**Kick-off memo: floor-standing hand mangle**

Guest houses, small laundries and households with good table linen want it pressed smooth without heat or electricity. We will build them a hand-cranked mangle that stands on the floor. Slightly damp, folded linen goes in between two rollers on one side and comes out on the other.

We plan 400 a year. It is a mid-priced product that should last for decades, so cost counts, but not ahead of long life.

**Pressing**
- Linen up to 500 mm wide, with folds up to 10 mm thick. Both faces must travel at the same speed, folds included.
- Pressing force adjustable from nothing to at least 2.5 kN in total, equal at both ends, and released for storage.
- Nothing that touches the linen may rust or stain it.

**Handling**
- At most 80 N at the grip in all normal work, thick folds included.
- At least 50 mm of linen per turn of the crank.
- A hard jerk of 200 N at the grip must break nothing.
- A surface on each side to lay the linen on, 650 to 850 mm above the floor. Someone will lean on its edge with 300 N.

**Size and moving**
- In use, at most 1,100 mm long over everything, 1,000 mm wide and 1,050 mm high.
- Put away, at most 550 mm wide.
- At most 90 kg. One person rolls it aside on a smooth floor, and it must not roll off while being cranked.

It works indoors, in damp laundry rooms, for a few hours a week, with an occasional drop of oil or grease. It connects to nothing but the floor.

We have a general machine shop with welding, presses, sheet metal work, grinding, gear cutting, joinery and a paint line. Outside suppliers offer forgings, mouldings, castings, extrusions, plating, heat treatment and catalogue parts.

---

**What a thick fold does to the hand**

1. **Load cases.** I size the spring for 3.2 kN, above the 2.5 kN asked. A 200 N jerk on a crank radius of 164 mm gives 33 Nm.

2. **Reduction 6.25:1.** A 10 mm fold meets 120 mm rollers at about 23.6 degrees. Leaving friction out, climbing it at full load takes 3.2 kN x 2 x 60 mm x sin 23.6° = 154 Nm at the rollers. Direct cranking would need 940 N. At 6.25:1 it takes 150 N, still over the limit. Reaching 80 N needs 11.7:1, which feeds only 32 mm per turn against the 50 asked. I keep 6.25:1, which feeds 60 mm, and for now the user has to ease the pressure for thick folds. The screw must stop at 2.5 kN and the crank grow to (150 N + the 45 N that flat linen takes) x 2.5/3.2 x 164 mm / 80 N = 312 mm; the jerk then weighs more on teeth and shafts.

**Pressing both ends with one screw**

3. **A leaf spring under the rollers.** A weight on a 5:1 lever would need 50 kg for 2.5 kN, over half the mass allowed. Two screws above the rollers must be set alike by feel. One leaf spring, pushed down at its middle and pulling both ends of the upper roller through links, shares the load by itself. Six leaves of 40 x 5 give about 85 N/mm, so a fold adds under 1 kN. With the roller fully lifted the load is 4.2 kN: 2.1 kN x 302 mm = 634 Nm at the centre, or about 800 MPa across the rivet hole, and slightly more as the ends spread. That calls for tempered spring steel.

4. **Links of 10 mm rod.** Each loops over a bearing block and straddles the lower shaft and the bridge. The flattened eyes see about 28 MPa.

5. **Screw Tr18 x 4 in a bronze nut.** Its 4.5 degree lead holds the setting without a lock. It covers 0.3 to 3.2 kN in 34 mm, ends when the wheel's hub meets the bridge, and backs off further to free the spring.

**Rollers that drop in from above**

6. **Beech rollers, 120 x 600.** Solid iron ones would weigh 49 kg each and rust on damp linen. Each is driven 0.08 mm tight onto a 26 mm square C45 bar, so there is no glue or key in wood. With a narrow pack in the middle the bar sees 2.1 kN x 340 mm / 2,929 mm³ = 244 MPa, even if the wood carries nothing.

7. **Open slots in the frames.** Closed bearings would force the shafts in endwise. Here the lower journals lie in the slot bottoms at 3 MPa, and iron blocks guide the upper ones. The reduction gears push the lower shaft up with about 1.85 kN at the worst jerk, so a pinned cap holds each lower journal down. A pin above each block stops the lift at 12 mm. Two loose beech wedges come in the box for storage, 9 mm thick and 150 mm long. Each slides in from the table side, between link and frame, onto the cap and under the block. The space there is 47 mm high; the wedge rises from 44 to 50 mm over its first 60 mm and is level from there, so it holds the roller 3 mm up.

**Staying in step while the rollers part**

8. **Long-toothed coupling gears.** Ordinary module 4 gears on 120 mm centres have 64 mm tip radii and part at 8 mm of lift. Thirteen teeth, 29 mm high, still overlap by 15 mm at full lift. A tooth's 9 mm neck then sees about 110 MPa at the worst jerk, and 209 MPa with the longer crank that thick folds call for. That is too near what grey iron bears, so all gears are ductile iron. A guard covers this pair. Its face is closed, as a fingertip would fit through 10 mm slots.

9. **Two reduction stages folded back on one axis.** A single stage needs a 300 mm wheel and separate crank bearings. Two 12:30 stages of module 4 share an 84 mm centre distance, so the handwheel runs loose on the lower shaft's own end. The output gear slides onto a milled square there and is trapped between frame and pinion.

**A stand that rolls one way, tables that drop**

10. **Two cast frames, a bow-shaped bridge and two tie rods.** Welded frames would need bosses, ledges and forks added one by one; 800 castings a year pay for a pattern. A thin web with ribs and a long window saves mass. The four 55 mm wheels roll only lengthwise, and the crank pulls across them. They stand 245 mm from the middle: at 212 mm, a 200 N jerk sideways at the top of the crank's circle (178 Nm) would lift one side of the stand (166 Nm), and now that takes 193 Nm. A light push along the rollers would still move it, so two loose 6 mm pins with a bent end come in the box. Each goes from the inside through one foot of a frame and the wheel in it, so its bent end adds nothing to the width. The wheels have four holes each, so the next one is at most 43 mm of rolling away. The two wheels' holes seldom line up together: with the first pin in, the user pushes the stand on, that wheel sliding, until the second pin fits. With a quarter of the weight on it and a friction of 0.4, that takes about 80 N, plus about 40 N to roll the other three wheels.

11. **Folding tables.** Fixed ones would leave it 888 mm wide. A fixed strip ends about 4 mm from the lower roller. Beyond it, each table hooks into frame notches and rests on two stays. Lift its inner edge and it swings down beside the legs.

**How the pieces are made**

- Frames, bridge, handwheel, screw wheel, floor wheels and guard: sand-cast grey iron with draft, rounded edges and 2 to 3 mm of stock on machined faces.
- Coupling gears: cast in ductile iron with their teeth, then bored and broached; their 0.8 mm backlash allows it.
- Reduction gears: turned and hobbed. Wheel and pinion are separate, to give the hob room. All are ductile iron.
- Blocks and caps: machined iron. Shafts, studs, screw, spindle, collar, centre rivet and bronze nut: turned from bar.
- Leaves: cut from strip, holed, cambered and tempered. Links, tie rods and the wheels' loose pins: rod.
- Stays, brackets and catches: laser-cut plate, the brackets then bent. Spring band: folded strip.
- Rollers: turned beech with a broached square hole, oiled. Wedges: sawn beech, oiled. Tables: glued beech, varnished like the battens and the turned grip.

**Bought:** bolts, set screws, nuts, washers, parallel keys, spring pins, clevis pins, split pins, rivets and wood screws.

**Order of assembly**

1. Press the nut into the bridge; pin the wheel to the screw and run it in from above.
2. Fit floor wheels and stay studs to the frames; join them with bridge and tie rods. Fit the gear stud.
3. Lower in both rollers with caps, blocks and links; drive the four slot pins.
4. Band and rivet the spring; pin it into the links.
5. Fit the coupling gears and guard, then the output gear, idler pair, handwheel and collar.
6. Fit the stays, strips and tables; rivet the stays to their brackets.
7. Grease, load the spring and try paper strips at both ends of the nip.

**Against the brief**

- Linen 500 mm wide: met, 596 mm between the rounded edges.
- Folds of 10 mm, equal speeds: the speeds are met, geared 1:1 up to 12 mm of lift. Whether the rollers draw in so steep a fold, which takes a friction of about 0.44, is to be tested. Thicker wads are refused.
- Nothing to 2.5 kN, released for storage: met at the top now, with 3.2 kN. The screw's new stop leaves nothing over 2.5 kN, so it must be set by load gauge on each mangle. Not yet met at the bottom: with the screw backed off, the upper roller and the hanging spring still rest their 17 kg on the lower roller, until the model gets the wedges that hold it 3 mm clear.
- Equal at both ends: to be tested.
- No rust or stains: to be tested; the linen touches only beech.
- 80 N at the grip: **missed** on thick folds, 150 N plus friction at full pressure. A 10 mm fold comes down to 80 N only with the screw eased to about 1.3 kN (3.2 kN x 80/195). Flat linen should take about 45 N, to be tested before the crank's new length is fixed.
- 50 mm per turn: met, 60 mm.
- 200 N jerk: met by the steel parts; the iron handwheel and gear teeth are to be tested. The spindle sees 97 MPa and the lower shaft 68 MPa in torsion; the idler's key bears at most 157 MPa. The 312 mm crank raises these last two to about 130 and 300 MPa, and the necks of the coupling teeth to 209 MPa, hence the ductile iron. The test, keyways included, must be made with that crank. The stand is worst placed about 19° before the top of the circle, where that jerk also pulls upward: 186 Nm against the 193 Nm that lift it, too close on an estimated mass. With the longer crank it is 208 Nm, so the stand must get feet that swing out to 320 mm from the middle in use (214 Nm against 250 Nm).
- Surface at 650 to 850 mm: met, 772 mm now and 732 mm once the tables come down with the rollers, as the size in use demands.
- 300 N lean: to be tested. The stand does not tip and the stays have 2.4 times the strength needed; the catches' wood screws and their hold in the notches need a pull test.
- Size in use: met now, 977 x 888 x 941 mm. The longer crank would swing its grip up to 1,054 mm, so the rollers must come down 40 mm, together with tables, bridge and spring; that makes it 1,014 mm.
- Put away: met, 540 mm over the feet. The lowered tables will meet the legs' slope sooner and lean out further, but to no more than 490 mm. The swing-out feet must fold in within the 550 mm allowed. The longer crank must be a plain arm, left hanging down: a handwheel grown with it would be 691 mm across.
- 90 kg: met now, about 80 kg. Castings scatter and the changes add weight, so it must be weighed again with them.
- Rolls aside: met, with a push of about 785 N x (0.2 x 4 mm + 1 mm) / 27.5 mm = 51 N, for pin friction and rolling resistance. Stays put when cranked: to be tested; the crank pulls across the wheels, and loose pins lock two of them, but locked iron wheels may still slide on a wet floor.
- Decades of use in damp rooms: to be tested.
- Cost: not costed.

Weak spots: the nip and the reduction gears are open, so hands and sleeves must keep clear. The reduction gears must get a cover. How to fix it is to be worked out, as the gears hide the frame's bolt hole and the handwheel's spokes pass 3 mm from the gear stud. Each side of the nip must get a fixed bar that passes a 10 mm fold but keeps fingers from the rollers; its place is to be worked out. I accept that the screw's cross pin sits in unhardened steel. The pinions' thin sleeves take only 8 mm keys; that stays open until the jerk test with the longer crank, and if they yield, sleeves and keys must grow.

The model below doesn't yet have the screw's new stop, the longer crank with its lower rollers and swing-out feet, the cover of the reduction gears, the bars at the nip or the loose wedges and wheel pins, and I won't release it without them all.

design.py (build123d, millimetres) builds the pieces and their assembly, and ends with product, the parts list, where each made piece names the folder of its shop programs. Its other words: bodies: what moves as one, the first standing still; joins: how the copies of a body hold; joints: a tree, each at 0 in the pose drawn; stops: copies that meet at the end of a range; couples: gears, screws, belts and cables; followers: pushed along until they touch; rolls: how it runs on the floor; springs: their two ends; order: each copy with the way it comes from, and how far; show: about six seconds of the product at work; along: threaded on before the wire is fixed; carries: the load of its use; yearly: how many are made in a year; spec: the ratings, loads, sizes and flows of such a product. Part 1 of 2:

FILE: design.py
"""Floor-standing hand mangle: two beech rollers in a cast iron stand, loaded by an underslung leaf spring."""
from functools import cache
from math import acos, asin, atan2, cos, degrees, hypot, pi, radians, sin, sqrt, tan

from build123d import *


DRAFT = 1.5
STOCK = 2  # on cast faces that are machined
END_PLAY, MOUTH = 0.3, 0.5  # MOUTH: chamfer on a bore that seats against a shoulder
RUN, TIGHT = 0.05, 0.04  # running fit of turned and reamed faces, press fit of ground ones
OIL_D = 2  # oil holes of the bearing blocks and pinions

# Rollers and shafts; the drive end is at -x
ROLLER_D, ROLLER_L, ROLLER_EDGE = 120, 600, 2
LOWER_Z = 727
UPPER_Z = LOWER_Z + ROLLER_D
LIFT = 12  # of the upper roller, to its stop pins
SQUARE, ROLLER_GRIP = 26, 0.08  # the shafts are square bar, driven into square holes in the rollers
JOURNAL_D, AXLE_D = 25, 20
SHOULDER_X = ROLLER_L / 2 + 1
KEY_W, KEY_H, KEY_SEAT, KEY_HUB = 8, 7, 4, 3.3  # DIN 6885 A keys and keyways
KEY_L, COUPLING_KEY_L = 18, 40  # on the pinions' hollow sleeves, in the coupling gears

# Side frame, drawn flat: x across the machine, y up, z outward from its middle plane
FRAME_X, FRAME_T, FRAME_TOP, RIB = 339, 26, 915, 6
INNER_X = FRAME_X - FRAME_T / 2
LEDGE_Z, LEDGE_Y, COLUMN = 756, 152, 49
NOTCH_Y0, NOTCH_Y1, NOTCH_DEPTH = 116, 140, 15  # takes the table's catch
NOTCH_LEAN, NOTCH_LEAD = tan(radians(2.5)), 2  # its outer wall stands square to the table's pull, with a rounded lead-in
SLOT_W, SEAT_PLAY, CUTTER_R = 38, 0.1, 6.5  # slot, ledges and forks are milled and keep the cutter's radius
FOOT_Y, FOOT_W, FOOT_TOP, CHEEK_R, FORK_W = 245, 50, 68, 18, 22
FORK_TOP = 59
PAD_W, PAD_OUT, PAD_IN = 38, 15, 18
PAD_X = FRAME_X + PAD_OUT
BOLT_Y, BOLT_Z, BOLT_BOSS_D, BOLT_BOSS_H = 24, 423, 28, 17
SEAT_W, SEAT_H, SEAT_R, SEAT_DEPTH = 86, 48, 7, 8  # sunk seat for the bridge
TIE_Y, TIE_Z, TIE_D, TIE_BOSS_D, TIE_BOSS_H, SPOT_D, SPOT_DEPTH = FOOT_Y, 87, 12, 24, 6, 26, 2
STAY_Z = 617
STRIP_SCREW_Y, STRIP_SCREW_Z = 94, 729
FRAME_HALF = [(0, 149, 100), (FOOT_Y - 23, 98, 12), (FOOT_Y - 23, FOOT_TOP - 6, 0), (FOOT_Y + 23, FOOT_TOP - 6, 0),
              (FOOT_Y + 23, 109, 50), (62, 210, 55), (COLUMN + 1, 590, 900), (COLUMN + 1, STRIP_SCREW_Z, 36),
              (106, STRIP_SCREW_Z, 40), (LEDGE_Y, 737, 3), (LEDGE_Y, LEDGE_Z + STOCK, 0), (COLUMN, LEDGE_Z + STOCK, 3),
              (COLUMN - 1, FRAME_TOP, 3)]
PANEL_HALF = [(0, 155, 106), (FOOT_Y - 17, 103, 18), (FOOT_Y - 17, FOOT_TOP + 2, 5), (FOOT_Y + 17, FOOT_TOP + 2, 5),
              (FOOT_Y + 17, 105, 44), (56, 206, 61), (44, 590, 900), (44, 735, 38), (88, 735, 5), (88, 750, 5), (43, 750, 6),
              (42, FRAME_TOP - RIB, 5), (25, FRAME_TOP - RIB, 5), (22, 592, 900), (29, 270, 244), (47.5, 176, 16)]
WINDOW_HALF = [(16, 592, 14), (23, 270, 250), (40, 182, 10)]
SLOT_HALF = [(SLOT_W / 2, FRAME_TOP + 15, 0), (SLOT_W / 2, 800, 15), (JOURNAL_D / 2 + SEAT_PLAY, 780, 15),
             (JOURNAL_D / 2 + SEAT_PLAY, LOWER_Z - JOURNAL_D / 2, JOURNAL_D / 2)]
LEDGE_CUT = [(COLUMN + 1, LEDGE_Z + 15, 0), (COLUMN + 1, LEDGE_Z, CUTTER_R), (NOTCH_Y0, LEDGE_Z, 0),
             (NOTCH_Y0, LEDGE_Z - NOTCH_DEPTH, CUTTER_R), (NOTCH_Y1 - NOTCH_DEPTH * NOTCH_LEAN, LEDGE_Z - NOTCH_DEPTH, CUTTER_R),
             (NOTCH_Y1, LEDGE_Z, NOTCH_LEAD), (LEDGE_Y + 10, LEDGE_Z, 0), (LEDGE_Y + 10, LEDGE_Z + 15, 0)]
FORK_HALF = [(FORK_W / 2, 0, 0), (FORK_W / 2, FORK_TOP, CUTTER_R)]
CASTOR_D, CASTOR_W, CASTOR_RIM, CASTOR_WEB, CASTOR_HUB, CASTOR_PIN, CASTOR_BORE = 55, 19, 4, 9, 18, 8, 8.5
CASTOR_L = FORK_W - 2 * END_PLAY
LOCK_D, LOCK_R = 6.5, 16  # holes in one foot of each frame and in the wheels' webs, for a loose 6 mm pin
TIE_END, TIE_THREAD = FRAME_X + 20, 60

# Bridge, drawn flat: x along it, y up
BRIDGE_CROWN, BRIDGE_SOFFIT = 488, 437
BRIDGE_W, BRIDGE_WEB, BRIDGE_RIB, BRIDGE_BAND = 26, 10, 6, 14
BRIDGE_END = INNER_X + SEAT_DEPTH
LUG_T, LUG_W, LUG_H = 13, 76, 42
BOSS_D, BOSS_Z0, BOSS_Z1 = 42, 431, 491

# Pressure screw: trapezoidal thread Tr18 x 4, in a bronze nut that is pressed into the bridge from below
SCREW_D, SCREW_PITCH, SCREW_ROOT, NUT_BORE, NUT_ROOT, THREAD_TIP, FLANK = 18, 4, 13.5, 14, 18.5, 1.45, 15
NUT_D, NUT_L, NUT_GRIP, SCREW_CLEAR = 25, 28, 0.05, 19  # it seats on the drill's cone
NUT_SEAT = NUT_L - (NUT_D - SCREW_CLEAR) / 2 / tan(radians(59))
SCREW_TOP, SPIGOT_D, SPIGOT_L = 515, 12, 24
TIP_L, PIP_D, PIP_L = 7, 9.6, 1  # the hardened tip turns in the centre rivet's cup
STAR_Z, STAR_R, STAR_RING, STAR_KNOB, STAR_HUB, STAR_SPOKE, STAR_PIN, STAR_PIN_L = 50, 50, 13, 21, 36, 13, 4, 35
STAR_TURN = 250
SLACKEN, TIGHTEN = 10, SCREW_TOP - BOSS_Z1  # up until the spring is all but free (0.3 kN), down to the stop (3.2 kN)

# Leaf spring and links
SPRING_Z, LEAF_W, LEAF_T, LEAF_EDGE, LEAVES = 351, 40, 5, 2, 6
CROWN_FLAT, CROWN_R, SLOPE = 16, 145, 29
LEAF_TIP, LEAF_STEP, EYE_X, EYE_TURN, EYE_PLAY = 283, 42, 302, 295, 0.4
PRELOAD_ANGLE = 3  # free, each arm hangs this much steeper and the eyes 13 lower
PACK = LEAVES * LEAF_T
BAND_W, BAND_T = 30, 3
BAND_LAP, BAND_GAP = 12, 0.1  # the band's ends lap under the leaves, and the centre rivet goes through both
BAND_R = LEAF_EDGE + BAND_T / 2
BAND_Y, BAND_Z, BAND_TOP = (LEAF_W + BAND_T) / 2, PACK + BAND_T / 2, SPRING_Z + PACK + BAND_T
BAND_LOWS = (-BAND_T / 2, -1.5 * BAND_T - BAND_GAP)
BAND_LEGS = [BAND_Z - low + BAND_Y + BAND_LAP - BAND_R * (2 - pi / 2) for low in BAND_LOWS]
CENTRE_D, CENTRE_HEAD, CENTRE_HEAD_H, CENTRE_TAIL, CENTRE_PLAY, CUP_D = 8, 16, 5, 12, 0.2, 10  # centre rivet
CENTRE_END, CUP_Z = BAND_LOWS[1] - BAND_T / 2, PACK + BAND_T - PIP_L
LINK_X, LINK_Y, LINK_D, LINK_FLAT, LINK_END, PIN_D, PIN_L, PIN_TAIL = 311, 23, 10, 24, 11, 10, 60, 4.5
EYE_R = PIN_D / 2 + EYE_PLAY + LEAF_T / 2
EYE_RUN = (EYE_X - CROWN_FLAT - (CROWN_R + LEAF_T / 2 + EYE_R) * sin(radians(SLOPE))) / cos(radians(SLOPE))
EYE_Z = SPRING_Z - CROWN_R + (CROWN_R + LEAF_T / 2 + EYE_R) * cos(radians(SLOPE)) - EYE_RUN * sin(radians(SLOPE))
PIN_Z = EYE_Z + EYE_PLAY - 0.05
LINK_LEAN = degrees(atan2(LINK_X - EYE_X, UPPER_Z - PIN_Z))  # the eyes spread by 13 under load, and the links swing out with them
LINK_L = hypot(LINK_X - EYE_X, UPPER_Z - PIN_Z) + LINK_END

# Bearings: a block on each upper journal and a cap on each lower one, with a pin across the slot for each
BLOCK_D, BLOCK_TOP, BLOCK_NOSE, BLOCK_GROOVE, BLOCK_FLANGE, BLOCK_PLAY = 50, 20, 41, 10.5, 6, 0.3
BLOCK_X = SHOULDER_X + END_PLAY / 2
BLOCK_L, BLOCK_FLATS = PAD_X - BLOCK_X, INNER_X - 1 - BLOCK_X
BLOCK_NECK, NOSE_L = 2 * LINK_Y - LINK_D, BLOCK_FLATS - BLOCK_FLANGE
SLOT_PIN, SLOT_PIN_L, SLOT_BOSS_D = 6, 95, 19  # each lies in a low round boss across the frame's web
SLOT_PIN_X = INNER_X + SLOT_BOSS_D / 2
CAP_PIN_Z, STOP_PIN_Z = LOWER_Z + 39, UPPER_Z + BLOCK_TOP + LIFT + SLOT_PIN / 2
CAP_X, CAP_L, CAP_Y0, CAP_Y1, CAP_R, CAP_OIL_X, CAP_OIL_D = SHOULDER_X + 1, 46, 6, 48, JOURNAL_D / 2 + 0.15, 343, 4

# Two-stage reduction, which has no guard, and the coupling gears at the far end
MODULE, WHEEL_TEETH, PINION_TEETH, SHIFT, BACKLASH, ROOT_FILLET = 4, 30, 12, 0.3, 0.2, 1.8
STUD_Z = LOWER_Z - MODULE * (WHEEL_TEETH + PINION_TEETH) / 2
STAGE = PINION_TEETH / WHEEL_TEETH
FACE, PINION_FACE, SLEEVE_D, GEAR_HUB, GEAR_BOSS = 22, 24, 35, 50, 3
OUTPUT_HUB, OUTPUT_BOSS = 40, 2  # the idler wheel's teeth pass outside this hub
OUTPUT_L, DISH_R, DISH_W, DISH_DEPTH, DISH_FILLET = FACE + 2 * OUTPUT_BOSS, 35, 16, 8, 3
GEAR_X = PAD_X + END_PLAY
PINION_X = GEAR_X + OUTPUT_L + END_PLAY
GEAR_SQUARE, SQUARE_PLAY = 25.5, 0.1  # the output gear slides onto four flats that are milled on the bar's square
FLATS, SQUARE_X0, SQUARE_X1 = GEAR_SQUARE - SQUARE_PLAY, PAD_X + 2, GEAR_X + OUTPUT_L - END_PLAY
STUD_D, STUD_FLANGE_D, STUD_FLANGE_T, STUD_SHANK = 16, 28, 2, 51
IDLER_X = PAD_X + STUD_FLANGE_T + END_PLAY
IDLER_END = IDLER_X + PINION_FACE + FACE
STUD_END = IDLER_END + 10
WHEEL = dict(module=MODULE, teeth=WHEEL_TEETH, shift=-SHIFT, pressure_angle=20, backlash=BACKLASH)
PINION = dict(WHEEL, teeth=PINION_TEETH, shift=SHIFT)
# The coupling gears' long, necked teeth keep a contact ratio of 1 up to the full lift
LONG_TEETH, LONG_ANGLE, LONG_BACKLASH, LONG_TIP, LONG_ROOT, NECK_R, NECK_W = 13, 9, 0.8, 73.5, 44.5, 51, 9
COUPLING_FACE, COUPLING_HUB = 26, 13
HOLLOW_R, HOLLOW_ROUND, HOLLOW_DEPTH = 34.5, 6.5, 4.5  # cast in both sides, between hub and rim
COUPLING_L = GEAR_BOSS + COUPLING_FACE + COUPLING_HUB
FAR_END = GEAR_X + COUPLING_L

# Handwheel and grip
RIM_R, RIM_D, HUB_D, HUB_L, SPOKE_W, SPOKE_T, SPOKES = 186, 23, 62, 36, 21, 15, 4
HUB_X = PINION_X + PINION_FACE
HANDWHEEL_X = HUB_X + HUB_L / 2
CRANK_R, CRANK_BOSS_D, CRANK_BOSS_H, CRANK_BOSS_BACK = 164, 26, 13, 9.5
HUB_BOSS_D, HUB_BOSS_R = 18, 38
HUB_SCREW_LEAN = 9  # outward, so that drill and tap pass the rim
HUB_SCREW_AT = Pos(HUB_BOSS_R, 0) * Rot(0, 90 - HUB_SCREW_LEAN, 0)
HUB_SCREW_L, HUB_SCREW_TIP, KEY_TOP = 20, 6.8, SLEEVE_D / 2 + KEY_H - KEY_SEAT
HUB_SCREW_IN = (HUB_BOSS_R - KEY_TOP - HUB_SCREW_TIP / 2 * sin(radians(HUB_SCREW_LEAN))) / cos(radians(HUB_SCREW_LEAN))  # its tip bites the key
GRIP_L, GRIP_D, GRIP_BEAD, GRIP_BORE = 130, 25, 29, 14.5
SPINDLE_D, SPINDLE_HEAD, SPINDLE_CAP, SPINDLE_DOME = 14, 24, 7, 5
SOCKET_L, SOCKET_GRIP = 16, 0.02  # the spindle is driven into the boss at its full diameter
SHANK_D, TAIL_D, TAIL_H = 11, 15, 1.5  # and riveted into a countersink behind it
SHANK_L = CRANK_BOSS_H + CRANK_BOSS_BACK
COLLAR_D, COLLAR_L = 36, 12
COLLAR_X = HUB_X + HUB_L + END_PLAY
DRIVE_END, UPPER_END = COLLAR_X + COLLAR_L + 4, PAD_X + 7

# Gear guard
GUARD_R, GUARD_WALL, GUARD_DEPTH, GUARD_Z0 = 82, 4, 45, 724
GUARD_Z1 = UPPER_Z + LIFT
GUARD_GAP, GUARD_LUG_W, GUARD_LUG_T, GUARD_LUG_END, GUARD_BOSS_H = 4, 36, 13, 17, 15  # lug for its bolt
GUARD_PIN, GUARD_PIN_L, GUARD_PIN_Y, GUARD_PIN_UP, GUARD_PIN_HOLE = 6, 28, 10, 14, 13  # two pins keep it from swinging

# Tables
TABLE_L, TABLE_T, TABLE_EDGE, TABLE_CORNER = 704, 16, 3, 15
STRIP_Y0, STRIP_Y1, STRIP_BEVEL = COLUMN + 2, 110, 10
TABLE_Y0, TABLE_Y1 = STRIP_Y1 + 2, 444  # the gap lets the catch drop in when the wood has swollen
BOARD_W = (TABLE_Y1 - TABLE_Y0) / 2  # each table is glued up from two boards, their joint
BATTEN_X, BATTEN_W, BATTEN_H, BATTEN_Y0, BATTEN_Y1, BATTEN_SLOPE = 230, 22, 22, 130, 425, 30
BATTEN_SCREWS, BATTEN_SLOT = (205, 355), 6  # the outer screw slides as the boards swell
PIVOT_Y, PIVOT_Z, RIVET_D = 388, 738, 6
STAY_W, STAY_T, STAY_TAIL, STAY_X, STAY_PLAY, STAY_PIN = 22, 5, 16, 292, 0.5, 10
BEVEL_L, BEVEL_R = 26, 3  # the folded table leans flat on this bevel of the stay's tail
STAY_L = hypot(PIVOT_Y, PIVOT_Z - STAY_Z)
STAY_SLOPE = degrees(atan2(PIVOT_Z - STAY_Z, PIVOT_Y))
STAGGER = (STAY_T + STAY_PLAY) / 2  # the two tables' stays lie side by side on each stud
EAR_X = STAY_X + STAY_T / 2 + STAY_PLAY
BRACKET_T, BRACKET_W, BRACKET_FOOT, BRACKET_R = 3, 44, 25, 10
WING_X, WING_Y, BRACKET_HOLE_X, BRACKET_HOLES = 8, 34, 16.5, (-26, 0, 26)  # its foot widens for three screws
CATCH_W, CATCH_T, CATCH_ARM, CATCH_LEG, CATCH_PLAY = 14, 8, 27, 90, 1  # a flat tee: an arm in the frame's notch, the leg beside the frame
CATCH_FIRST, CATCH_PITCH, CATCH_COUNT = 10, 18, 5
CATCH_X, CATCH_Y = INNER_X - CATCH_PLAY - CATCH_W / 2, NOTCH_Y1 - CATCH_T * NOTCH_LEAN - CATCH_W / 2
STUD_AF, STUD_THREAD, STUD_PIN_L = 17, 15, 21
RELIEF_D, RELIEF_W = 7.8, 3  # ends the M10 thread at the shoulder
STUD_HEX_L = FRAME_X - PAD_IN - (STAY_X + STAY_T + STAY_PLAY)
WOOD_D, WOOD_CLEAR, PILOT_D, PILOT_DEPTH = 4, 4.5, 2.8, 13
SPLIT_D = 3.2  # hole for ISO 1234 split pins

UP = (Align.CENTER, Align.CENTER, Align.MIN)
DOWN = (Align.CENTER, Align.CENTER, Align.MAX)
SIDES = (-1, 1)
FLIP, SIDEWAYS, OVER = Rot(0, 180, 0), Rot(0, 90, 0), Rot(180, 0, 0)


def both(half):
    """Corners (x, y, radius) of an outline that is symmetric about x = 0."""
    return half + [(-x, y, r) for x, y, r in reversed(half) if x]


def outline(corners):
    """A face from corners (x, y, radius)."""
    with BuildSketch() as s:
        Polygon(*[c[:2] for c in corners], align=None)
        for x, y, r in corners:
            if r:
                fillet(s.vertices().sort_by_distance((x, y, 0))[0], r)
    face = s.face()
    return face if face.normal_at().Z > 0 else -face


def turned(corners):
    """A solid about z from corners (r, z)."""
    with BuildPart() as p:
        with BuildSketch(Plane.XZ):
            Polygon(*corners, align=None)
        revolve(axis=Axis.Z)
    return p.part


def drafted(face, up, down=0, edge=0, angle=DRAFT):
    """A cast wall that rises both ways from the parting at z = 0, with draft and rounded edges."""
    with BuildPart() as p:
        for way, height in ((1, up), (-1, down)):
            if height:
                with BuildPart(mode=Mode.PRIVATE) as half:
                    extrude(face, height, dir=(0, 0, 1))
                    draft([f for f in half.faces() if abs(f.normal_at().Z) < 0.1], Plane.XY, angle)
                    if edge:
                        fillet(half.edges().group_by(Axis.Z)[-1], edge)
                add(half.part if way > 0 else half.part.mirror(Plane.XY))
    return p.part


def drilled(d, depth):
    """A drilled hole from z = 0 down, with its point."""
    return turned([(0, 0), (d / 2, 0), (d / 2, -depth), (0, -depth - d / 2 / tan(radians(59)))])


def mouth(d):
    """The chamfer of a bore that runs up from z = 0."""
    return turned([(0, 0), (d / 2 + MOUTH, 0), (d / 2 - 1, MOUTH + 1), (0, MOUTH + 1)])


def sink(depth):
    """Corners (r, z) of a wood screw's hole, from z = 0 down."""
    return [(WOOD_D, 0), (WOOD_CLEAR / 2, WOOD_CLEAR / 2 - WOOD_D), (WOOD_CLEAR / 2, -depth)]


def countersunk(depth):
    return turned([(0, 0), *sink(depth), (0, -depth)])


def bar(points, radii):
    """Straight runs joined by bends."""
    with BuildLine() as line:
        FilletPolyline(*points, radius=radii)
    return line.wire()

# ---------------------------------------------------------------- stand

@cache
def frame_casting():
    plan, window = outline(both(FRAME_HALF)), outline(both(WINDOW_HALF))
    gap = outline(both([(x - STOCK, y + STOCK, max(r - STOCK - 0.5, 0)) for x, y, r in SLOT_HALF]))
    fork = outline(both([(x - STOCK, y - STOCK, r) for x, y, r in FORK_HALF]))
    bolts, ties, feet = ([(s * y, z) for s in SIDES] for y, z in ((BOLT_Y, BOLT_Z), (TIE_Y, TIE_Z), (FOOT_Y, 0)))
    with BuildSketch() as web:
        add(plan)
        add(window, mode=Mode.SUBTRACT)
    with BuildPart() as foot:
        with Locations((0, (FOOT_TOP + CASTOR_D / 2 - CHEEK_R) / 2)):
            add(drafted(Face.make_rect(FOOT_W, FOOT_TOP - CASTOR_D / 2 + CHEEK_R + 2), CHEEK_R, CHEEK_R))
        with BuildSketch(Plane.ZY):
            Polygon((-CHEEK_R, CASTOR_D / 2), (CHEEK_R, CASTOR_D / 2), (CHEEK_R - 3, FOOT_TOP + 2), (3 - CHEEK_R, FOOT_TOP + 2), align=None)
            with Locations((0, CASTOR_D / 2)):
                Circle(CHEEK_R - 0.1)
        extrude(amount=FOOT_W, both=True, mode=Mode.INTERSECT)
    with BuildPart() as p:
        add(drafted(web.face(), FRAME_T / 2, FRAME_T / 2, edge=1.5))
        add(drafted(outline(both(PANEL_HALF)), FRAME_T / 2, edge=3).mirror(Plane.XY.offset(FRAME_T / 4)), mode=Mode.SUBTRACT)
        with BuildSketch(Plane.YZ):
            with Locations([(z, SLOT_PIN_X - FRAME_X) for z in (CAP_PIN_Z, STOP_PIN_Z)]):
                Circle(SLOT_BOSS_D / 2)
            Rectangle(2 * FRAME_TOP, FRAME_T / 2, mode=Mode.INTERSECT)
        extrude(amount=COLUMN - RIB / 2, both=True)
        with Locations(feet):
            add(foot.part)
        with Locations(bolts):
            add(drafted(Face(Wire.make_circle(BOLT_BOSS_D / 2)), BOLT_BOSS_H + STOCK, FRAME_T / 2))
        with Locations(ties):
            add(drafted(Face(Wire.make_circle(TIE_BOSS_D / 2)), TIE_BOSS_H + STOCK))
        add(drafted(outline(both([(PAD_W / 2, STAY_Z - 18, 16), (PAD_W / 2, LOWER_Z + 25, 8)])), PAD_OUT + STOCK))
        add(drafted(outline(both([(PAD_W / 2 - 2, STAY_Z - 16, 15), (PAD_W / 2 - 2, STUD_Z + 17, 15)])), 0, PAD_IN + STOCK))
        add(drafted(gap, CHEEK_R, CHEEK_R, angle=-1), mode=Mode.SUBTRACT)
        with Locations(feet):
            add(drafted(fork, CHEEK_R, CHEEK_R, angle=-1), mode=Mode.SUBTRACT)
    return p.part

def make_side_frame():
    with BuildPart() as p:
        add(frame_casting())
        for corners in (both(SLOT_HALF), LEDGE_CUT, [(-x, y, r) for x, y, r in LEDGE_CUT]):
            extrude(outline(corners), FRAME_T, both=True, mode=Mode.SUBTRACT)
        for s in SIDES:
            extrude(Pos(s * FOOT_Y, 0) * outline(both(FORK_HALF)), FRAME_T, both=True, mode=Mode.SUBTRACT)
        with Locations((0, STUD_Z, PAD_OUT)):
            Box(2 * PAD_W, 300, 5, align=UP, mode=Mode.SUBTRACT)
        with Locations((0, STUD_Z, -PAD_IN)):
            Box(2 * PAD_W, 300, 5, align=DOWN, mode=Mode.SUBTRACT)
        with BuildSketch(Plane.XY.offset(SEAT_DEPTH - FRAME_T / 2)):
            with Locations((0, BOLT_Z)):
                RectangleRounded(SEAT_W, SEAT_H, SEAT_R)
        extrude(amount=-FRAME_T, mode=Mode.SUBTRACT)
        for s in SIDES:
            with Locations((s * BOLT_Y, BOLT_Z, BOLT_BOSS_H)):
                Cylinder(BOLT_BOSS_D, 5, align=UP, mode=Mode.SUBTRACT)
                Hole(13.5 / 2, 40)
            with Locations((s * TIE_Y, TIE_Z, TIE_BOSS_H)):
                Cylinder(SPOT_D / 2, 10, align=UP, mode=Mode.SUBTRACT)
                Hole(13 / 2, 40)
            with Locations((s * TIE_Y, TIE_Z, SPOT_DEPTH - FRAME_T / 2)):
                Cylinder(SPOT_D / 2, 10, align=DOWN, mode=Mode.SUBTRACT)
            with Locations(Pos(s * FOOT_Y, CASTOR_D / 2) * Rot(0, 90, 0)):
                Cylinder(CASTOR_PIN / 2, FOOT_W + 2, mode=Mode.SUBTRACT)
            with Locations(Pos(s * STRIP_SCREW_Y, STRIP_SCREW_Z) * Rot(90, 0, 0)):
                add(countersunk(LEDGE_Z - STRIP_SCREW_Z), mode=Mode.SUBTRACT)
                Cylinder(WOOD_D, 1, align=UP, mode=Mode.SUBTRACT)
            with Locations((s * GUARD_PIN_Y, STAY_Z + GUARD_PIN_UP, PAD_OUT)):
                add(drilled(GUARD_PIN, GUARD_PIN_HOLE), mode=Mode.SUBTRACT)
        with Locations([Pos(0, z, SLOT_PIN_X - FRAME_X) * SIDEWAYS for z in (CAP_PIN_Z, STOP_PIN_Z)]):
            Hole(SLOT_PIN / 2, COLUMN + 2)
        with Locations((0, STUD_Z)):
            Hole(STUD_D / 2, 40)
        with Locations(Pos(0, STUD_Z, PAD_OUT) * OVER):
            add(mouth(STUD_D), mode=Mode.SUBTRACT)
        with Locations((0, STAY_Z)):
            Hole(10 / 2, 40)  # M10
        with Locations(Pos(FOOT_Y, CASTOR_D / 2 + LOCK_R) * SIDEWAYS):
            Cylinder(LOCK_D / 2, FOOT_W + 2, mode=Mode.SUBTRACT)
    return p.part


@cache
def floor_wheel_casting():
    r, w, web, hub = CASTOR_D / 2, CASTOR_W / 2, CASTOR_WEB / 2, CASTOR_HUB / 2
    with BuildPart() as p:
        with BuildSketch(Plane.XZ):
            add(outline([(0, 0, 0), (r, 0, 0), (r - 0.4, w, 2.5), (r - CASTOR_RIM - 0.5, w, 1), (r - CASTOR_RIM - 1, web, 3),
                         (hub + 0.5, web, 3), (hub, CASTOR_L / 2 + STOCK, 1), (0, CASTOR_L / 2 + STOCK, 0)]))
        revolve(axis=Axis.Z)
        mirror(about=Plane.XY)
    return p.part


def make_floor_wheel():
    with BuildPart() as p:
        add(floor_wheel_casting())
        Box(CASTOR_D + 1, CASTOR_D + 1, CASTOR_L, mode=Mode.INTERSECT)
        Hole(CASTOR_BORE / 2, CASTOR_L)
        with PolarLocations(LOCK_R, 4):
            Cylinder(LOCK_D / 2, CASTOR_L, mode=Mode.SUBTRACT)
    return p.part


def make_tie_rod():
    with BuildPart() as p:  # M12 at both ends
        Cylinder(TIE_D / 2, 2 * TIE_END, rotation=(0, 90, 0))
        chamfer(p.edges().filter_by(GeomType.CIRCLE), 1)
    return p.part


def bow(crown, r1, angle, r2, reach):
    """One edge of the bridge: an arch of r1 through the angle, then a sweep of r2 up to each end."""
    a = radians(angle)
    x, y = r1 * sin(a), crown - r1 * (1 - cos(a))
    end = (reach, y + r2 * cos(a) - sqrt(r2 ** 2 - (reach - x - r2 * sin(a)) ** 2))
    with BuildLine() as line:
        RadiusArc((-end[0], end[1]), (-x, y), -r2)
        RadiusArc((-x, y), (x, y), r1)
        RadiusArc((x, y), end, -r2)
    return line.wire()


def bridge_face(inset, reach):
    """The bridge's side, inset from its upper and lower edges."""
    top = bow(BRIDGE_CROWN - inset, 320 - inset, 27, 220 + inset, reach)
    bottom = bow(BRIDGE_SOFFIT + inset, 400 + inset, 21.5, 260 - inset, reach)
    with BuildSketch() as s:
        with BuildLine():
            add([top, bottom])
            for k in (0, -1):
                Line(top.vertices().sort_by(Axis.X)[k], bottom.vertices().sort_by(Axis.X)[k])
        make_face()
    return s.face()


@cache
def bridge_casting():
    with BuildPart() as p:
        add(drafted(bridge_face(0, INNER_X - 4), BRIDGE_W / 2, BRIDGE_W / 2))
        with BuildPart(mode=Mode.PRIVATE) as panel:
            add(drafted(bridge_face(BRIDGE_RIB, INNER_X), (BRIDGE_W - BRIDGE_WEB) / 2, edge=2).mirror(Plane.XY.offset(BRIDGE_W / 4)))
            mirror(about=Plane.XY)
        add(panel.part, mode=Mode.SUBTRACT)
        add(drafted(bridge_face(BRIDGE_BAND, INNER_X - 3), BRIDGE_WEB / 2 + 2, BRIDGE_WEB / 2 + 2))
        with BuildPart(mode=Mode.PRIVATE) as boss:
            Cylinder(BOSS_D / 2, 2 * BOSS_D, rotation=(90, 0, 0))
            add(drafted(Face.make_rect(2 * BOSS_D, BOSS_Z1 - BOSS_Z0), BOSS_D, BOSS_D), mode=Mode.INTERSECT)
        add(Pos(0, (BOSS_Z0 + BOSS_Z1) / 2) * boss.part)
        with Locations([(s * (BRIDGE_END + (STOCK + 1 - LUG_T) / 2), BOLT_Z) for s in SIDES]):
            add(drafted(Face.make_rect(LUG_T + STOCK + 1, LUG_H), LUG_W / 2, LUG_W / 2, edge=4))
    return p.part


def make_bridge():
    with BuildPart() as p:
        add(bridge_casting())
        for s in SIDES:
            with Locations(Pos(s * BRIDGE_END, BOLT_Z) * Rot(0, s * 90, 0)):
                Box(2 * LUG_W, 2 * LUG_H, 5, align=UP, mode=Mode.SUBTRACT)
                with GridLocations(2 * BOLT_Y, 0, 2, 1):
                    Hole(12 / 2, LUG_T + 1)  # M12
        with Locations(Pos(0, BOSS_Z0) * Rot(90, 0, 0)):
            Hole(SCREW_CLEAR / 2, BOSS_Z1 - BOSS_Z0)
            add(drilled(NUT_D, NUT_SEAT), mode=Mode.SUBTRACT)
    return p.part


# ---------------------------------------------------------------- pressure

def groove(root, crest, z):
    """One turn of a trapezoidal thread's groove, starting on +x at height z."""
    wide = THREAD_TIP / 2 + abs(crest - root) * tan(radians(FLANK))
    with BuildPart() as p:
        with BuildLine() as path:
            Helix(SCREW_PITCH, SCREW_PITCH, root, center=(0, 0, z))
        with BuildSketch(Plane.XZ):
            Polygon((root, z - THREAD_TIP / 2), (crest, z - wide), (crest, z + wide), (root, z + THREAD_TIP / 2), align=None)
        sweep(path=path.line, is_frenet=True)
    return p.part


SCREW_L = SCREW_TOP - BAND_TOP
SCREW_PROFILE = [(0, -PIP_L), (PIP_D / 2 - 0.5, -PIP_L), (PIP_D / 2, 0.5 - PIP_L), (PIP_D / 2, TIP_L - (SCREW_D - PIP_D) / 2),
                 (SCREW_D / 2, TIP_L), (SCREW_D / 2, SCREW_L - 2), (SCREW_D / 2 - 2, SCREW_L), ((SPIGOT_D - RUN) / 2, SCREW_L),
                 ((SPIGOT_D - RUN) / 2, SCREW_L + SPIGOT_L - 1), (SPIGOT_D / 2 - 1, SCREW_L + SPIGOT_L), (0, SCREW_L + SPIGOT_L)]
NUT_R = (NUT_D + NUT_GRIP) / 2
NUT_NOSE = [(SCREW_CLEAR / 2, NUT_L), (NUT_D / 2 - 0.5, NUT_SEAT + 0.3), (NUT_R, NUT_SEAT - 1.5)]
NUT_PHASE = (BAND_TOP + SCREW_PITCH / 2 - BOSS_Z0) % SCREW_PITCH


def make_screw():
    turn = groove(SCREW_ROOT / 2, SCREW_D / 2 + 0.3, 0)
    with BuildPart() as p:
        add(turned(SCREW_PROFILE))
        with Locations([(0, 0, k * SCREW_PITCH) for k in range(SCREW_L // SCREW_PITCH + 1)]):
            add(turn, mode=Mode.SUBTRACT)
        with Locations(Pos(0, 0, SCREW_L + SPIGOT_L / 2) * Rot(0, 0, STAR_TURN + 45) * Rot(0, 90, 0)):
            Hole(STAR_PIN / 2, STAR_HUB)
    return p.part


def make_screw_nut():
    turn = groove(NUT_ROOT / 2, NUT_BORE / 2 - 0.3, NUT_PHASE)
    with BuildPart() as p:
        add(turned([(NUT_BORE / 2, NUT_L), *NUT_NOSE, (NUT_R, 0), (NUT_BORE / 2, 0)]))
        with Locations([(0, 0, k * SCREW_PITCH) for k in range(-2, NUT_L // SCREW_PITCH + 1)]):
            add(turn, mode=Mode.SUBTRACT)
    return p.part


def star_dish():
    """The hollow above the screw wheel's spokes."""
    return turned([(0, SPIGOT_L + 4), (STAR_HUB / 2 - 5, SPIGOT_L + 4), (STAR_R - 12, STAR_Z), (STAR_R - 13, STAR_Z + 25), (0, STAR_Z + 25)])


@cache
def star_casting():
    with BuildPart() as p:
        with Locations((0, 0, -STOCK)):
            Cone(STAR_HUB / 2 - 0.5, STAR_HUB / 2 + 1, STAR_Z + STOCK, align=UP)
        with BuildPart(mode=Mode.PRIVATE) as ribs:
            with Locations((0, 0, STAR_Z)):
                for w, h in ((2 * STAR_R, STAR_SPOKE), (STAR_SPOKE, 2 * STAR_R)):
                    add(drafted(Face.make_rect(w, h), 0, STAR_Z))
            add(turned([(0, 16), (STAR_HUB / 2 - 2, 16), (STAR_R + 2, STAR_Z - 4), (STAR_R + 2, STAR_Z), (0, STAR_Z)]), mode=Mode.INTERSECT)
        add(ribs.part)
        add(star_dish(), mode=Mode.SUBTRACT)
        with Locations((0, 0, STAR_Z)):
            Torus(STAR_R, STAR_RING / 2, rotation=(0, 0, 45))
            with PolarLocations(STAR_R, 4):
                Sphere(STAR_KNOB / 2)
        with Locations((STAR_R, 0, STAR_Z + 8)):
            add(turned([(0, 0), (4.5, 0), (3.5, 7), (2, 9), (0, 9)]))
    return p.part


def make_screw_wheel():
    with BuildPart() as p:
        add(star_casting())
        Cylinder(STAR_HUB, 5, align=DOWN, mode=Mode.SUBTRACT)
        Hole(SPIGOT_D / 2, STAR_Z)
        add(mouth(SPIGOT_D), mode=Mode.SUBTRACT)
        with Locations(Pos(0, 0, SPIGOT_L / 2) * Rot(0, 0, 45) * Rot(0, 90, 0)):
            Hole(STAR_PIN / 2, STAR_HUB)
    return p.part


def leaf_run(n):
    """Radius of leaf n's centre line (0 is the lowest) and the straight that follows it."""
    radius = CROWN_R + (n + 0.5) * LEAF_T
    if n == 0:
        return radius, EYE_RUN
    return radius, (LEAF_TIP - (n - 1) * LEAF_STEP - CROWN_FLAT - radius * sin(radians(SLOPE))) / cos(radians(SLOPE))


def make_leaf(n):
    radius, run = leaf_run(n)
    with BuildPart() as p:
        with BuildLine(Plane.XZ) as path:
            crown = Line((0, radius - CROWN_R), (CROWN_FLAT, radius - CROWN_R))
            arch = JernArc(crown @ 1, crown % 1, radius, -SLOPE)
            arm = PolarLine(arch @ 1, run, -SLOPE)
            if n == 0:
                JernArc(arm @ 1, arm % 1, EYE_R, EYE_TURN)
        with BuildSketch(Plane.YZ):
            with Locations((0, radius - CROWN_R)):
                RectangleRounded(LEAF_W, LEAF_T, LEAF_EDGE)
        sweep(path=path.line)
        mirror(about=Plane.YZ)
        Hole((CENTRE_D + CENTRE_PLAY) / 2, PACK + 1)
    return p.part


def lap_hole(sunk):
    """For the centre rivet, from the band's outside at z = 0 upward."""
    r, sink = (CENTRE_D + CENTRE_PLAY) / 2, (CENTRE_TAIL - CENTRE_D - CENTRE_PLAY) / 2 * sunk
    return turned([(0, 0), *[(r + sink, 0)] * sunk, (r, sink), (r, BAND_T), (0, BAND_T)])


def make_spring_band(closed=True):
    """Its legs are closed under the leaves after fitting."""
    legs, holes = [], []
    for s, low, leg in zip(SIDES, BAND_LOWS, BAND_LEGS):
        legs.append([(s * BAND_Y, BAND_Z), *([(s * BAND_Y, low), (-s * BAND_LAP, low)] if closed else [(s * BAND_Y, BAND_Z - leg)])])
        holes.append(Pos(0, 0, low - BAND_T / 2) if closed else Pos(0, s * (BAND_Y + BAND_T / 2), BAND_Z - leg + BAND_LAP) * Rot(90 * s, 0, 0))
    with BuildPart() as p:
        path = Plane.YZ * bar(legs[0][::-1] + legs[1], BAND_R)
        with BuildSketch(Plane(path @ 0, x_dir=(1, 0, 0), z_dir=path % 0)):
            Rectangle(BAND_W, BAND_T)
        sweep(path=path)
        add([holes[0] * lap_hole(False), holes[1] * lap_hole(True)], mode=Mode.SUBTRACT)
        with Locations((0, 0, BAND_Z)):
            Hole((CENTRE_HEAD + CENTRE_PLAY) / 2, BAND_T)
    return p.part


def make_centre_rivet(tail=None):
    """Its cupped head seats the screw's tip; before riveting its shank is plain, and longer by the tail."""
    r, top = CENTRE_D / 2, PACK + CENTRE_HEAD_H
    riveted = [(0, CENTRE_END), (CENTRE_TAIL / 2, CENTRE_END), (r, CENTRE_END + CENTRE_TAIL / 2 - r)]
    return turned([*([(0, CENTRE_END - tail), (r, CENTRE_END - tail)] if tail else riveted), (r, PACK), (CENTRE_HEAD / 2, PACK),
                   (CENTRE_HEAD / 2, top), (CUP_D / 2, top), (CUP_D / 2, CUP_Z), (0, CUP_Z)])


def make_link():
    """A hairpin of rod, its ends hammered flat for the spring's pin."""
    flat = LINK_FLAT - LINK_L
    shank = flat + 1.2 * LINK_D
    with BuildPart() as p:
        with BuildLine(Plane.YZ) as path:
            Line((LINK_Y, shank), (LINK_Y, 0))
            CenterArc((0, 0), LINK_Y, 0, 90)
        with BuildSketch(Plane.XY.offset(shank)) as rod:
            with Locations((0, LINK_Y)):
                Circle(LINK_D / 2)
        sweep(path=path.line)
        with BuildSketch(Plane.XY.offset(flat)) as eye:
            with Locations((0, LINK_Y)):
                Rectangle(1.96 * LINK_D, 0.4 * LINK_D)
        extrude(amount=-LINK_FLAT)
        loft([eye.sketch, rod.sketch])
        mirror(about=Plane.XZ)
        with Locations(Pos(0, 0, LINK_END - LINK_L) * Rot(90, 0, 0)):
            Hole(PIN_D / 2 + 0.1)
    return p.part


def make_bearing_block():
    """Its body slides in the frame's slot up to the stop pin, and the link hangs in the groove of its nose."""
    bore, nose, neck, r = JOURNAL_D / 2, BLOCK_NOSE / 2, BLOCK_NECK / 2, BLOCK_D / 2
    z0, z1 = (LINK_X - BLOCK_X + s * BLOCK_GROOVE / 2 for s in SIDES)
    with BuildPart() as p:
        add(turned([(bore, MOUTH), (bore + MOUTH, 0), (nose, 0), (nose, z0), (neck, z0), (neck, z1), (nose, z1), (nose, NOSE_L),
                    (r, NOSE_L), (r, BLOCK_L), (bore, BLOCK_L)]))
        for room, z, way in ((SLOT_W, BLOCK_FLATS, UP), (BLOCK_NECK, NOSE_L, DOWN)):
            with Locations([(s * (room - BLOCK_PLAY + BLOCK_D) / 2, 0, z) for s in SIDES]):
                Box(BLOCK_D, BLOCK_D, BLOCK_L, align=way, mode=Mode.SUBTRACT)
        with Locations((0, BLOCK_TOP + BLOCK_D / 2, BLOCK_FLATS)):
            Box(BLOCK_D, BLOCK_D, BLOCK_L, align=UP, mode=Mode.SUBTRACT)
        with Locations((0, 0, FRAME_X - BLOCK_X)):
            Cylinder(OIL_D / 2, BLOCK_D, rotation=(-90, 0, 0), align=UP, mode=Mode.SUBTRACT)
    return p.part

def make_bearing_cap():
    """Holds the lower journal down against the gears' thrust; its inner end keeps the roller on its shaft."""
    with BuildPart() as p:
        with BuildSketch():
            with Locations((0, (CAP_Y0 + CAP_Y1) / 2)):
                Rectangle(JOURNAL_D, CAP_Y1 - CAP_Y0)
            Circle(CAP_R, mode=Mode.SUBTRACT)
        extrude(amount=CAP_L)
        with Locations(Pos(0, CAP_PIN_Z - LOWER_Z, SLOT_PIN_X - CAP_X) * SIDEWAYS):
            Hole(SLOT_PIN / 2)
        with Locations(Pos(0, 0, CAP_OIL_X - CAP_X) * Rot(90, 0, 0)):
            Hole(CAP_OIL_D / 2)
    return p.part


# ---------------------------------------------------------------- rollers and drive

def make_roller():
    with BuildPart() as p:
        Cylinder(ROLLER_D / 2, ROLLER_L)
        fillet(p.edges().filter_by(GeomType.CIRCLE), ROLLER_EDGE)
        Box(SQUARE - ROLLER_GRIP, SQUARE - ROLLER_GRIP, ROLLER_L, mode=Mode.SUBTRACT)
    return p.part


def key_seat(d, z, length=KEY_L):
    """The room for a key on +x of a shaft, its middle at z."""
    with BuildPart() as p:
        with BuildSketch(Plane.YZ.offset(d / 2 - KEY_SEAT)):
            with Locations((0, z)):
                SlotOverall(length, KEY_W, rotation=90)
        extrude(amount=KEY_H)
    return p.part


def keyed_bore(d):
    with BuildPart() as p:
        Cylinder(d / 2, 200)
        Box(d / 2 + KEY_HUB, KEY_W, 200, align=(Align.MIN, Align.CENTER, Align.CENTER))
    return p.part


def stepped(steps, z):
    """Corners (r, z) of a shaft's end: from z outward through steps (diameter, end), each end chamfered."""
    corners = []
    for d, end in steps:
        corners += [(d / 2, z), (d / 2, end - 0.5), (d / 2 - 0.5, end)]
        z = end
    return corners + [(0, z)]


KEY_X = GEAR_X + COUPLING_KEY_L / 2 + 0.5
FAR_STEPS = [(JOURNAL_D - RUN, FAR_END)]
LOWER_STEPS = [(JOURNAL_D - RUN, SQUARE_X1), (AXLE_D - RUN, DRIVE_END)]
UPPER_STEPS = [(JOURNAL_D - RUN, UPPER_END)]


def shaft(drive_steps):
    """The drive end is +z."""
    with BuildPart() as p:
        Box(SQUARE, SQUARE, 2 * SHOULDER_X)
        add(turned([(r, -z) for r, z in reversed(stepped(FAR_STEPS, 0))] + stepped(drive_steps, 0)[1:]))
        add(key_seat(JOURNAL_D, -KEY_X, COUPLING_KEY_L), mode=Mode.SUBTRACT)
    return p.part


def make_lower_shaft():
    with BuildPart() as p:
        add(shaft(LOWER_STEPS))
        with Locations((0, 0, SQUARE_X0)):
            Box(FLATS, FLATS, SQUARE_X1 - SQUARE_X0, align=UP)
    return p.part


def make_upper_shaft():
    return shaft(UPPER_STEPS)


def tip_d(gear):
    return gear["module"] * (gear["teeth"] + 2 + 2 * gear["shift"])


def polar(r, angle):
    return r * cos(angle), r * sin(angle)


def involute(pitch, pressure_angle, thickness, tip):
    """Points (radius, angle from the tooth's middle) of a flank, from the base circle to the tip."""
    a = radians(pressure_angle)
    base, half = pitch * cos(a), thickness / 2 / pitch + tan(a) - a
    return [(r, half - tan(acos(base / r)) + acos(base / r)) for r in (base + (tip - base) * (k / 6) ** 2 for k in range(7))]


def gear_face(tooth, teeth):
    return Face(Wire([e.rotate(Axis.Z, 360 * k / teeth) for k in range(teeth) for e in tooth.edges()]))

def toothed(module, teeth, shift, pressure_angle, backlash):
    """The face of a hobbed gear, with a tooth on +x."""
    pitch = module * teeth / 2
    root, tip = pitch + module * (shift - 1.25), pitch + module * (shift + 1)
    flank = involute(pitch, pressure_angle, module * (pi / 2 + 2 * shift * tan(radians(pressure_angle))) - backlash, tip)
    (base, half), land = flank[0], flank[-1][1]
    foot = half + ROOT_FILLET / root
    with BuildLine() as tooth:
        for s in SIDES:
            Spline(*[polar(r, s * t) for r, t in flank])
            Bezier(polar(base, s * half), polar(root, s * half), polar(root, s * foot))
        RadiusArc(polar(tip, land), polar(tip, -land), tip)
        RadiusArc(polar(root, 2 * pi / teeth - foot), polar(root, foot), root)
    return gear_face(tooth, teeth)


def long_toothed(less):
    """The face of a coupling gear, with a tooth on +x; less is taken off all round."""
    pitch, step, tip, root = ROLLER_D / 2, 2 * pi / LONG_TEETH, LONG_TIP - less, LONG_ROOT - less
    flank = involute(pitch, LONG_ANGLE, pitch * step / 2 - LONG_BACKLASH - 2.4 * less, tip)
    (base, half), land, neck = flank[0], flank[-1][1], (NECK_W / 2 - less) / NECK_R
    with BuildLine() as tooth:
        for s in SIDES:
            Spline(*[polar(r, s * t) for r, t in flank])
            Line(polar(base, s * half), polar(NECK_R, s * neck))
            Bezier(polar(NECK_R, s * neck), polar(root, s * 0.8 * neck), polar(root, s * step / 2))
        RadiusArc(polar(tip, land), polar(tip, -land), tip)
    return gear_face(tooth, LONG_TEETH)


def make_output_gear():
    with BuildPart() as dish:
        with BuildSketch(Plane.XZ):
            with Locations((DISH_R, OUTPUT_BOSS + FACE)):
                RectangleRounded(DISH_W, 2 * DISH_DEPTH, DISH_FILLET)
        revolve(axis=Axis.Z)
    with BuildPart() as p:
        extrude(Pos(0, 0, OUTPUT_BOSS) * toothed(**WHEEL), FACE, dir=(0, 0, 1))
        Cylinder(OUTPUT_HUB / 2, OUTPUT_L, align=UP)
        add(dish.part, mode=Mode.SUBTRACT)
        Box(GEAR_SQUARE, GEAR_SQUARE, OUTPUT_L, align=UP, mode=Mode.SUBTRACT)
    return p.part


def make_idler_wheel():
    with BuildPart() as p:
        extrude(toothed(**WHEEL), FACE, dir=(0, 0, 1))
        add([keyed_bore(SLEEVE_D), mouth(SLEEVE_D)], mode=Mode.SUBTRACT)
    return p.part


COUPLING_PARTING, SET_SCREW_Z = GEAR_BOSS + COUPLING_FACE / 2, COUPLING_L - COUPLING_HUB / 2


@cache
def coupling_casting():
    slope = tan(radians(DRAFT))
    with BuildPart() as p:
        loft([Pos(0, 0, COUPLING_PARTING + z) * long_toothed(abs(z) * slope) for z in (-COUPLING_FACE / 2, 0, COUPLING_FACE / 2)], ruled=True)
        with BuildSketch(Plane.XZ):
            r, top = GEAR_HUB / 2, GEAR_BOSS + COUPLING_FACE
            add(outline([(0, -STOCK, 0), (r, -STOCK, 0), (r + 0.2, GEAR_BOSS, 2.5), (r + 6, GEAR_BOSS, 0), (r + 6, top, 0), (r + 0.4, top, 2.5),
                         (r, COUPLING_L + STOCK, 0), (0, COUPLING_L + STOCK, 0)]))
        revolve(axis=Axis.Z)
        with Locations([(0, 0, COUPLING_PARTING + s * (COUPLING_FACE / 2 + HOLLOW_ROUND - HOLLOW_DEPTH)) for s in SIDES]):
            Torus(HOLLOW_R, HOLLOW_ROUND, mode=Mode.SUBTRACT)
    return p.part


def make_coupling_gear():
    with BuildPart() as p:
        add(coupling_casting())
        Cylinder(2 * GEAR_HUB, COUPLING_L, align=UP, mode=Mode.INTERSECT)
        add(keyed_bore(JOURNAL_D), mode=Mode.SUBTRACT)
        with Locations(Pos(0, 0, SET_SCREW_Z) * Rot(-90, 0, 0)):
            Cylinder(6 / 2, GEAR_HUB, align=UP, mode=Mode.SUBTRACT)  # M6
    return p.part


def pinion(sleeve, fit):
    with BuildPart() as p:
        extrude(toothed(**PINION), PINION_FACE, dir=(0, 0, 1))
        add(turned([(0, 0)] + stepped([(SLEEVE_D + fit, PINION_FACE + sleeve)], 0)))
        Hole(AXLE_D / 2, PINION_FACE + sleeve)
        add(key_seat(SLEEVE_D, PINION_FACE + sleeve / 2), mode=Mode.SUBTRACT)
        with Locations(Pos(0, 0, PINION_FACE / 2) * Rot(0, 0, 180 / PINION_TEETH) * SIDEWAYS):
            Cylinder(OIL_D / 2, tip_d(PINION), align=UP, mode=Mode.SUBTRACT)
    return p.part


def make_input_pinion():
    return pinion(HUB_L, -RUN)


def make_idler_pinion():
    return pinion(FACE, TIGHT)


STUD_SPLIT = IDLER_END + END_PLAY + 3 + SPLIT_D / 2 - PAD_X
STUD_JOURNAL = [(STUD_FLANGE_D, STUD_FLANGE_T), (AXLE_D - RUN, STUD_END - PAD_X)]
STUD_TAIL = [(STUD_D, STUD_SHANK)]  # M16


def make_gear_stud():
    with BuildPart() as p:
        add(turned([(r, -z) for r, z in reversed(stepped(STUD_TAIL, 0))] + stepped(STUD_JOURNAL, 0)))
        with Locations(Pos(0, 0, STUD_SPLIT) * Rot(90, 0, 0)):
            Hole(SPLIT_D / 2)
    return p.part


@cache
def handwheel_casting():
    with BuildPart() as spoke:
        for r, w in ((HUB_D / 2 - 9, 1.9), (HUB_D / 2 + 3, 1.25), (HUB_D / 2 + 18, 1.05), (RIM_R / 2, 1), (RIM_R - 30, 0.9), (RIM_R - 15, 1.05), (RIM_R - 4, 1.9)):
            with BuildSketch(Plane.YZ.offset(r)):
                Ellipse(w * SPOKE_W / 2, SPOKE_T / 2)
        loft(ruled=True)
    with BuildPart() as p:
        Torus(RIM_R, RIM_D / 2)
        add(drafted(Face(Wire.make_circle(HUB_D / 2)), HUB_L / 2 + STOCK, HUB_L / 2 + STOCK, edge=5))
        with PolarLocations(0, SPOKES, start_angle=45):
            add(spoke.part)
        with Locations(Rot(0, 0, -45) * Pos(CRANK_R, 0)):
            add(drafted(Face(Wire.make_circle(CRANK_BOSS_D / 2)), CRANK_BOSS_H, CRANK_BOSS_BACK, edge=2))
        Cylinder(HUB_BOSS_D / 2, HUB_BOSS_R, rotation=(0, 90, 0), align=UP)
    return p.part


def make_handwheel():
    with BuildPart() as p:
        add(handwheel_casting())
        with Locations([(0, 0, s * HUB_L) for s in SIDES]):
            Cylinder(HUB_D, HUB_L, mode=Mode.SUBTRACT)
        add([keyed_bore(SLEEVE_D), Pos(0, 0, -HUB_L / 2) * mouth(SLEEVE_D)], mode=Mode.SUBTRACT)
        with Locations(Rot(0, 0, -45) * Pos(CRANK_R, 0, CRANK_BOSS_H)):
            add(turned([(0, 0), (SPINDLE_D / 2, 0), (SPINDLE_D / 2, -SOCKET_L), (SHANK_D / 2, -SOCKET_L),
                        (SHANK_D / 2, (TAIL_D - SHANK_D) / 2 - SHANK_L), (TAIL_D / 2, -SHANK_L), (0, -SHANK_L)]), mode=Mode.SUBTRACT)
        with Locations(HUB_SCREW_AT):
            Hole(8 / 2, HUB_SCREW_L)  # M8
    return p.part


GRIP_PROFILE = [(GRIP_D / 2 - 2, 0, 0), (GRIP_D / 2, 9, 0), (GRIP_BEAD / 2 + 1, 16, 6), (GRIP_D / 2, 23, 8), (GRIP_D / 2, GRIP_L - 14, 8),
                (GRIP_BEAD / 2 + 1, GRIP_L - 6, 6), (GRIP_D / 2, GRIP_L, 0)]


def make_grip():
    with BuildPart() as p:
        with BuildSketch(Plane.XZ):
            add(outline([(GRIP_BORE / 2, 0, 0), *GRIP_PROFILE, (GRIP_BORE / 2, GRIP_L, 0)]))
        revolve(axis=Axis.Z)
    return p.part


SPINDLE_L = GRIP_L + 1


def make_grip_spindle(tail=None):
    """As riveted; before that its shank is plain, and longer by the tail."""
    r, axle, shank, top = SPINDLE_HEAD / 2, (SPINDLE_D + SOCKET_GRIP) / 2, (SHANK_D - RUN) / 2, SPINDLE_L + SPINDLE_CAP
    riveted = [(0, -SHANK_L - TAIL_H, 0), (TAIL_D / 2 - 2 * TAIL_H, -SHANK_L - TAIL_H, 0), (TAIL_D / 2, -SHANK_L, 0), (shank, TAIL_D / 2 - shank - SHANK_L, 0)]
    with BuildPart() as p:
        with BuildSketch(Plane.XZ):
            add(outline([*([(0, -SHANK_L - tail, 0), (shank, -SHANK_L - tail, 0)] if tail else riveted), (shank, -SOCKET_L, 0),
                         (axle - 0.3, -SOCKET_L, 0), (axle, 1 - SOCKET_L, 0), (axle, SPINDLE_L, 0), (r, SPINDLE_L, 0), (r, top, SPINDLE_DOME), (0, top, 0)]))
        revolve(axis=Axis.Z)
    return p.part


def make_collar():
    with BuildPart() as p:
        Cylinder(COLLAR_D / 2, COLLAR_L, align=UP)
        chamfer(p.edges().sort_by(Axis.Z)[-1], 1)
        Hole(AXLE_D / 2)
        with Locations((0, 0, COLLAR_L / 2)):
            Cylinder(6 / 2, COLLAR_D, rotation=(0, 90, 0), align=UP, mode=Mode.SUBTRACT)  # M6
    return p.part


def guard_oval(r):
    with BuildSketch() as s:
        SlotCenterPoint((0, (GUARD_Z0 + GUARD_Z1) / 2 - STAY_Z), (0, GUARD_Z1 - STAY_Z), 2 * r)
    return s.face()


def guard_hollow():
    return drafted(guard_oval(GUARD_R - GUARD_WALL), GUARD_DEPTH - GUARD_WALL, edge=2)


@cache
def guard_casting():
    """The open rim lies at z = 0, and the bolt at the origin."""
    rim = GUARD_Z0 - STAY_Z - GUARD_R
    lug, foot = (outline(both([(GUARD_LUG_W / 2, -GUARD_LUG_END, 14), (GUARD_LUG_W / 2, top, r)])) for top, r in ((rim + 4, 0), (rim - 3, 3)))
    with BuildPart() as p:
        add(drafted(guard_oval(GUARD_R), GUARD_DEPTH, edge=4))
        add(drafted(lug, GUARD_LUG_T, edge=2))
        add(guard_hollow(), mode=Mode.SUBTRACT)
        add(drafted(foot, 0, GUARD_GAP + STOCK))
        add(drafted(Face(Wire.make_circle(12)), GUARD_BOSS_H))
    return p.part
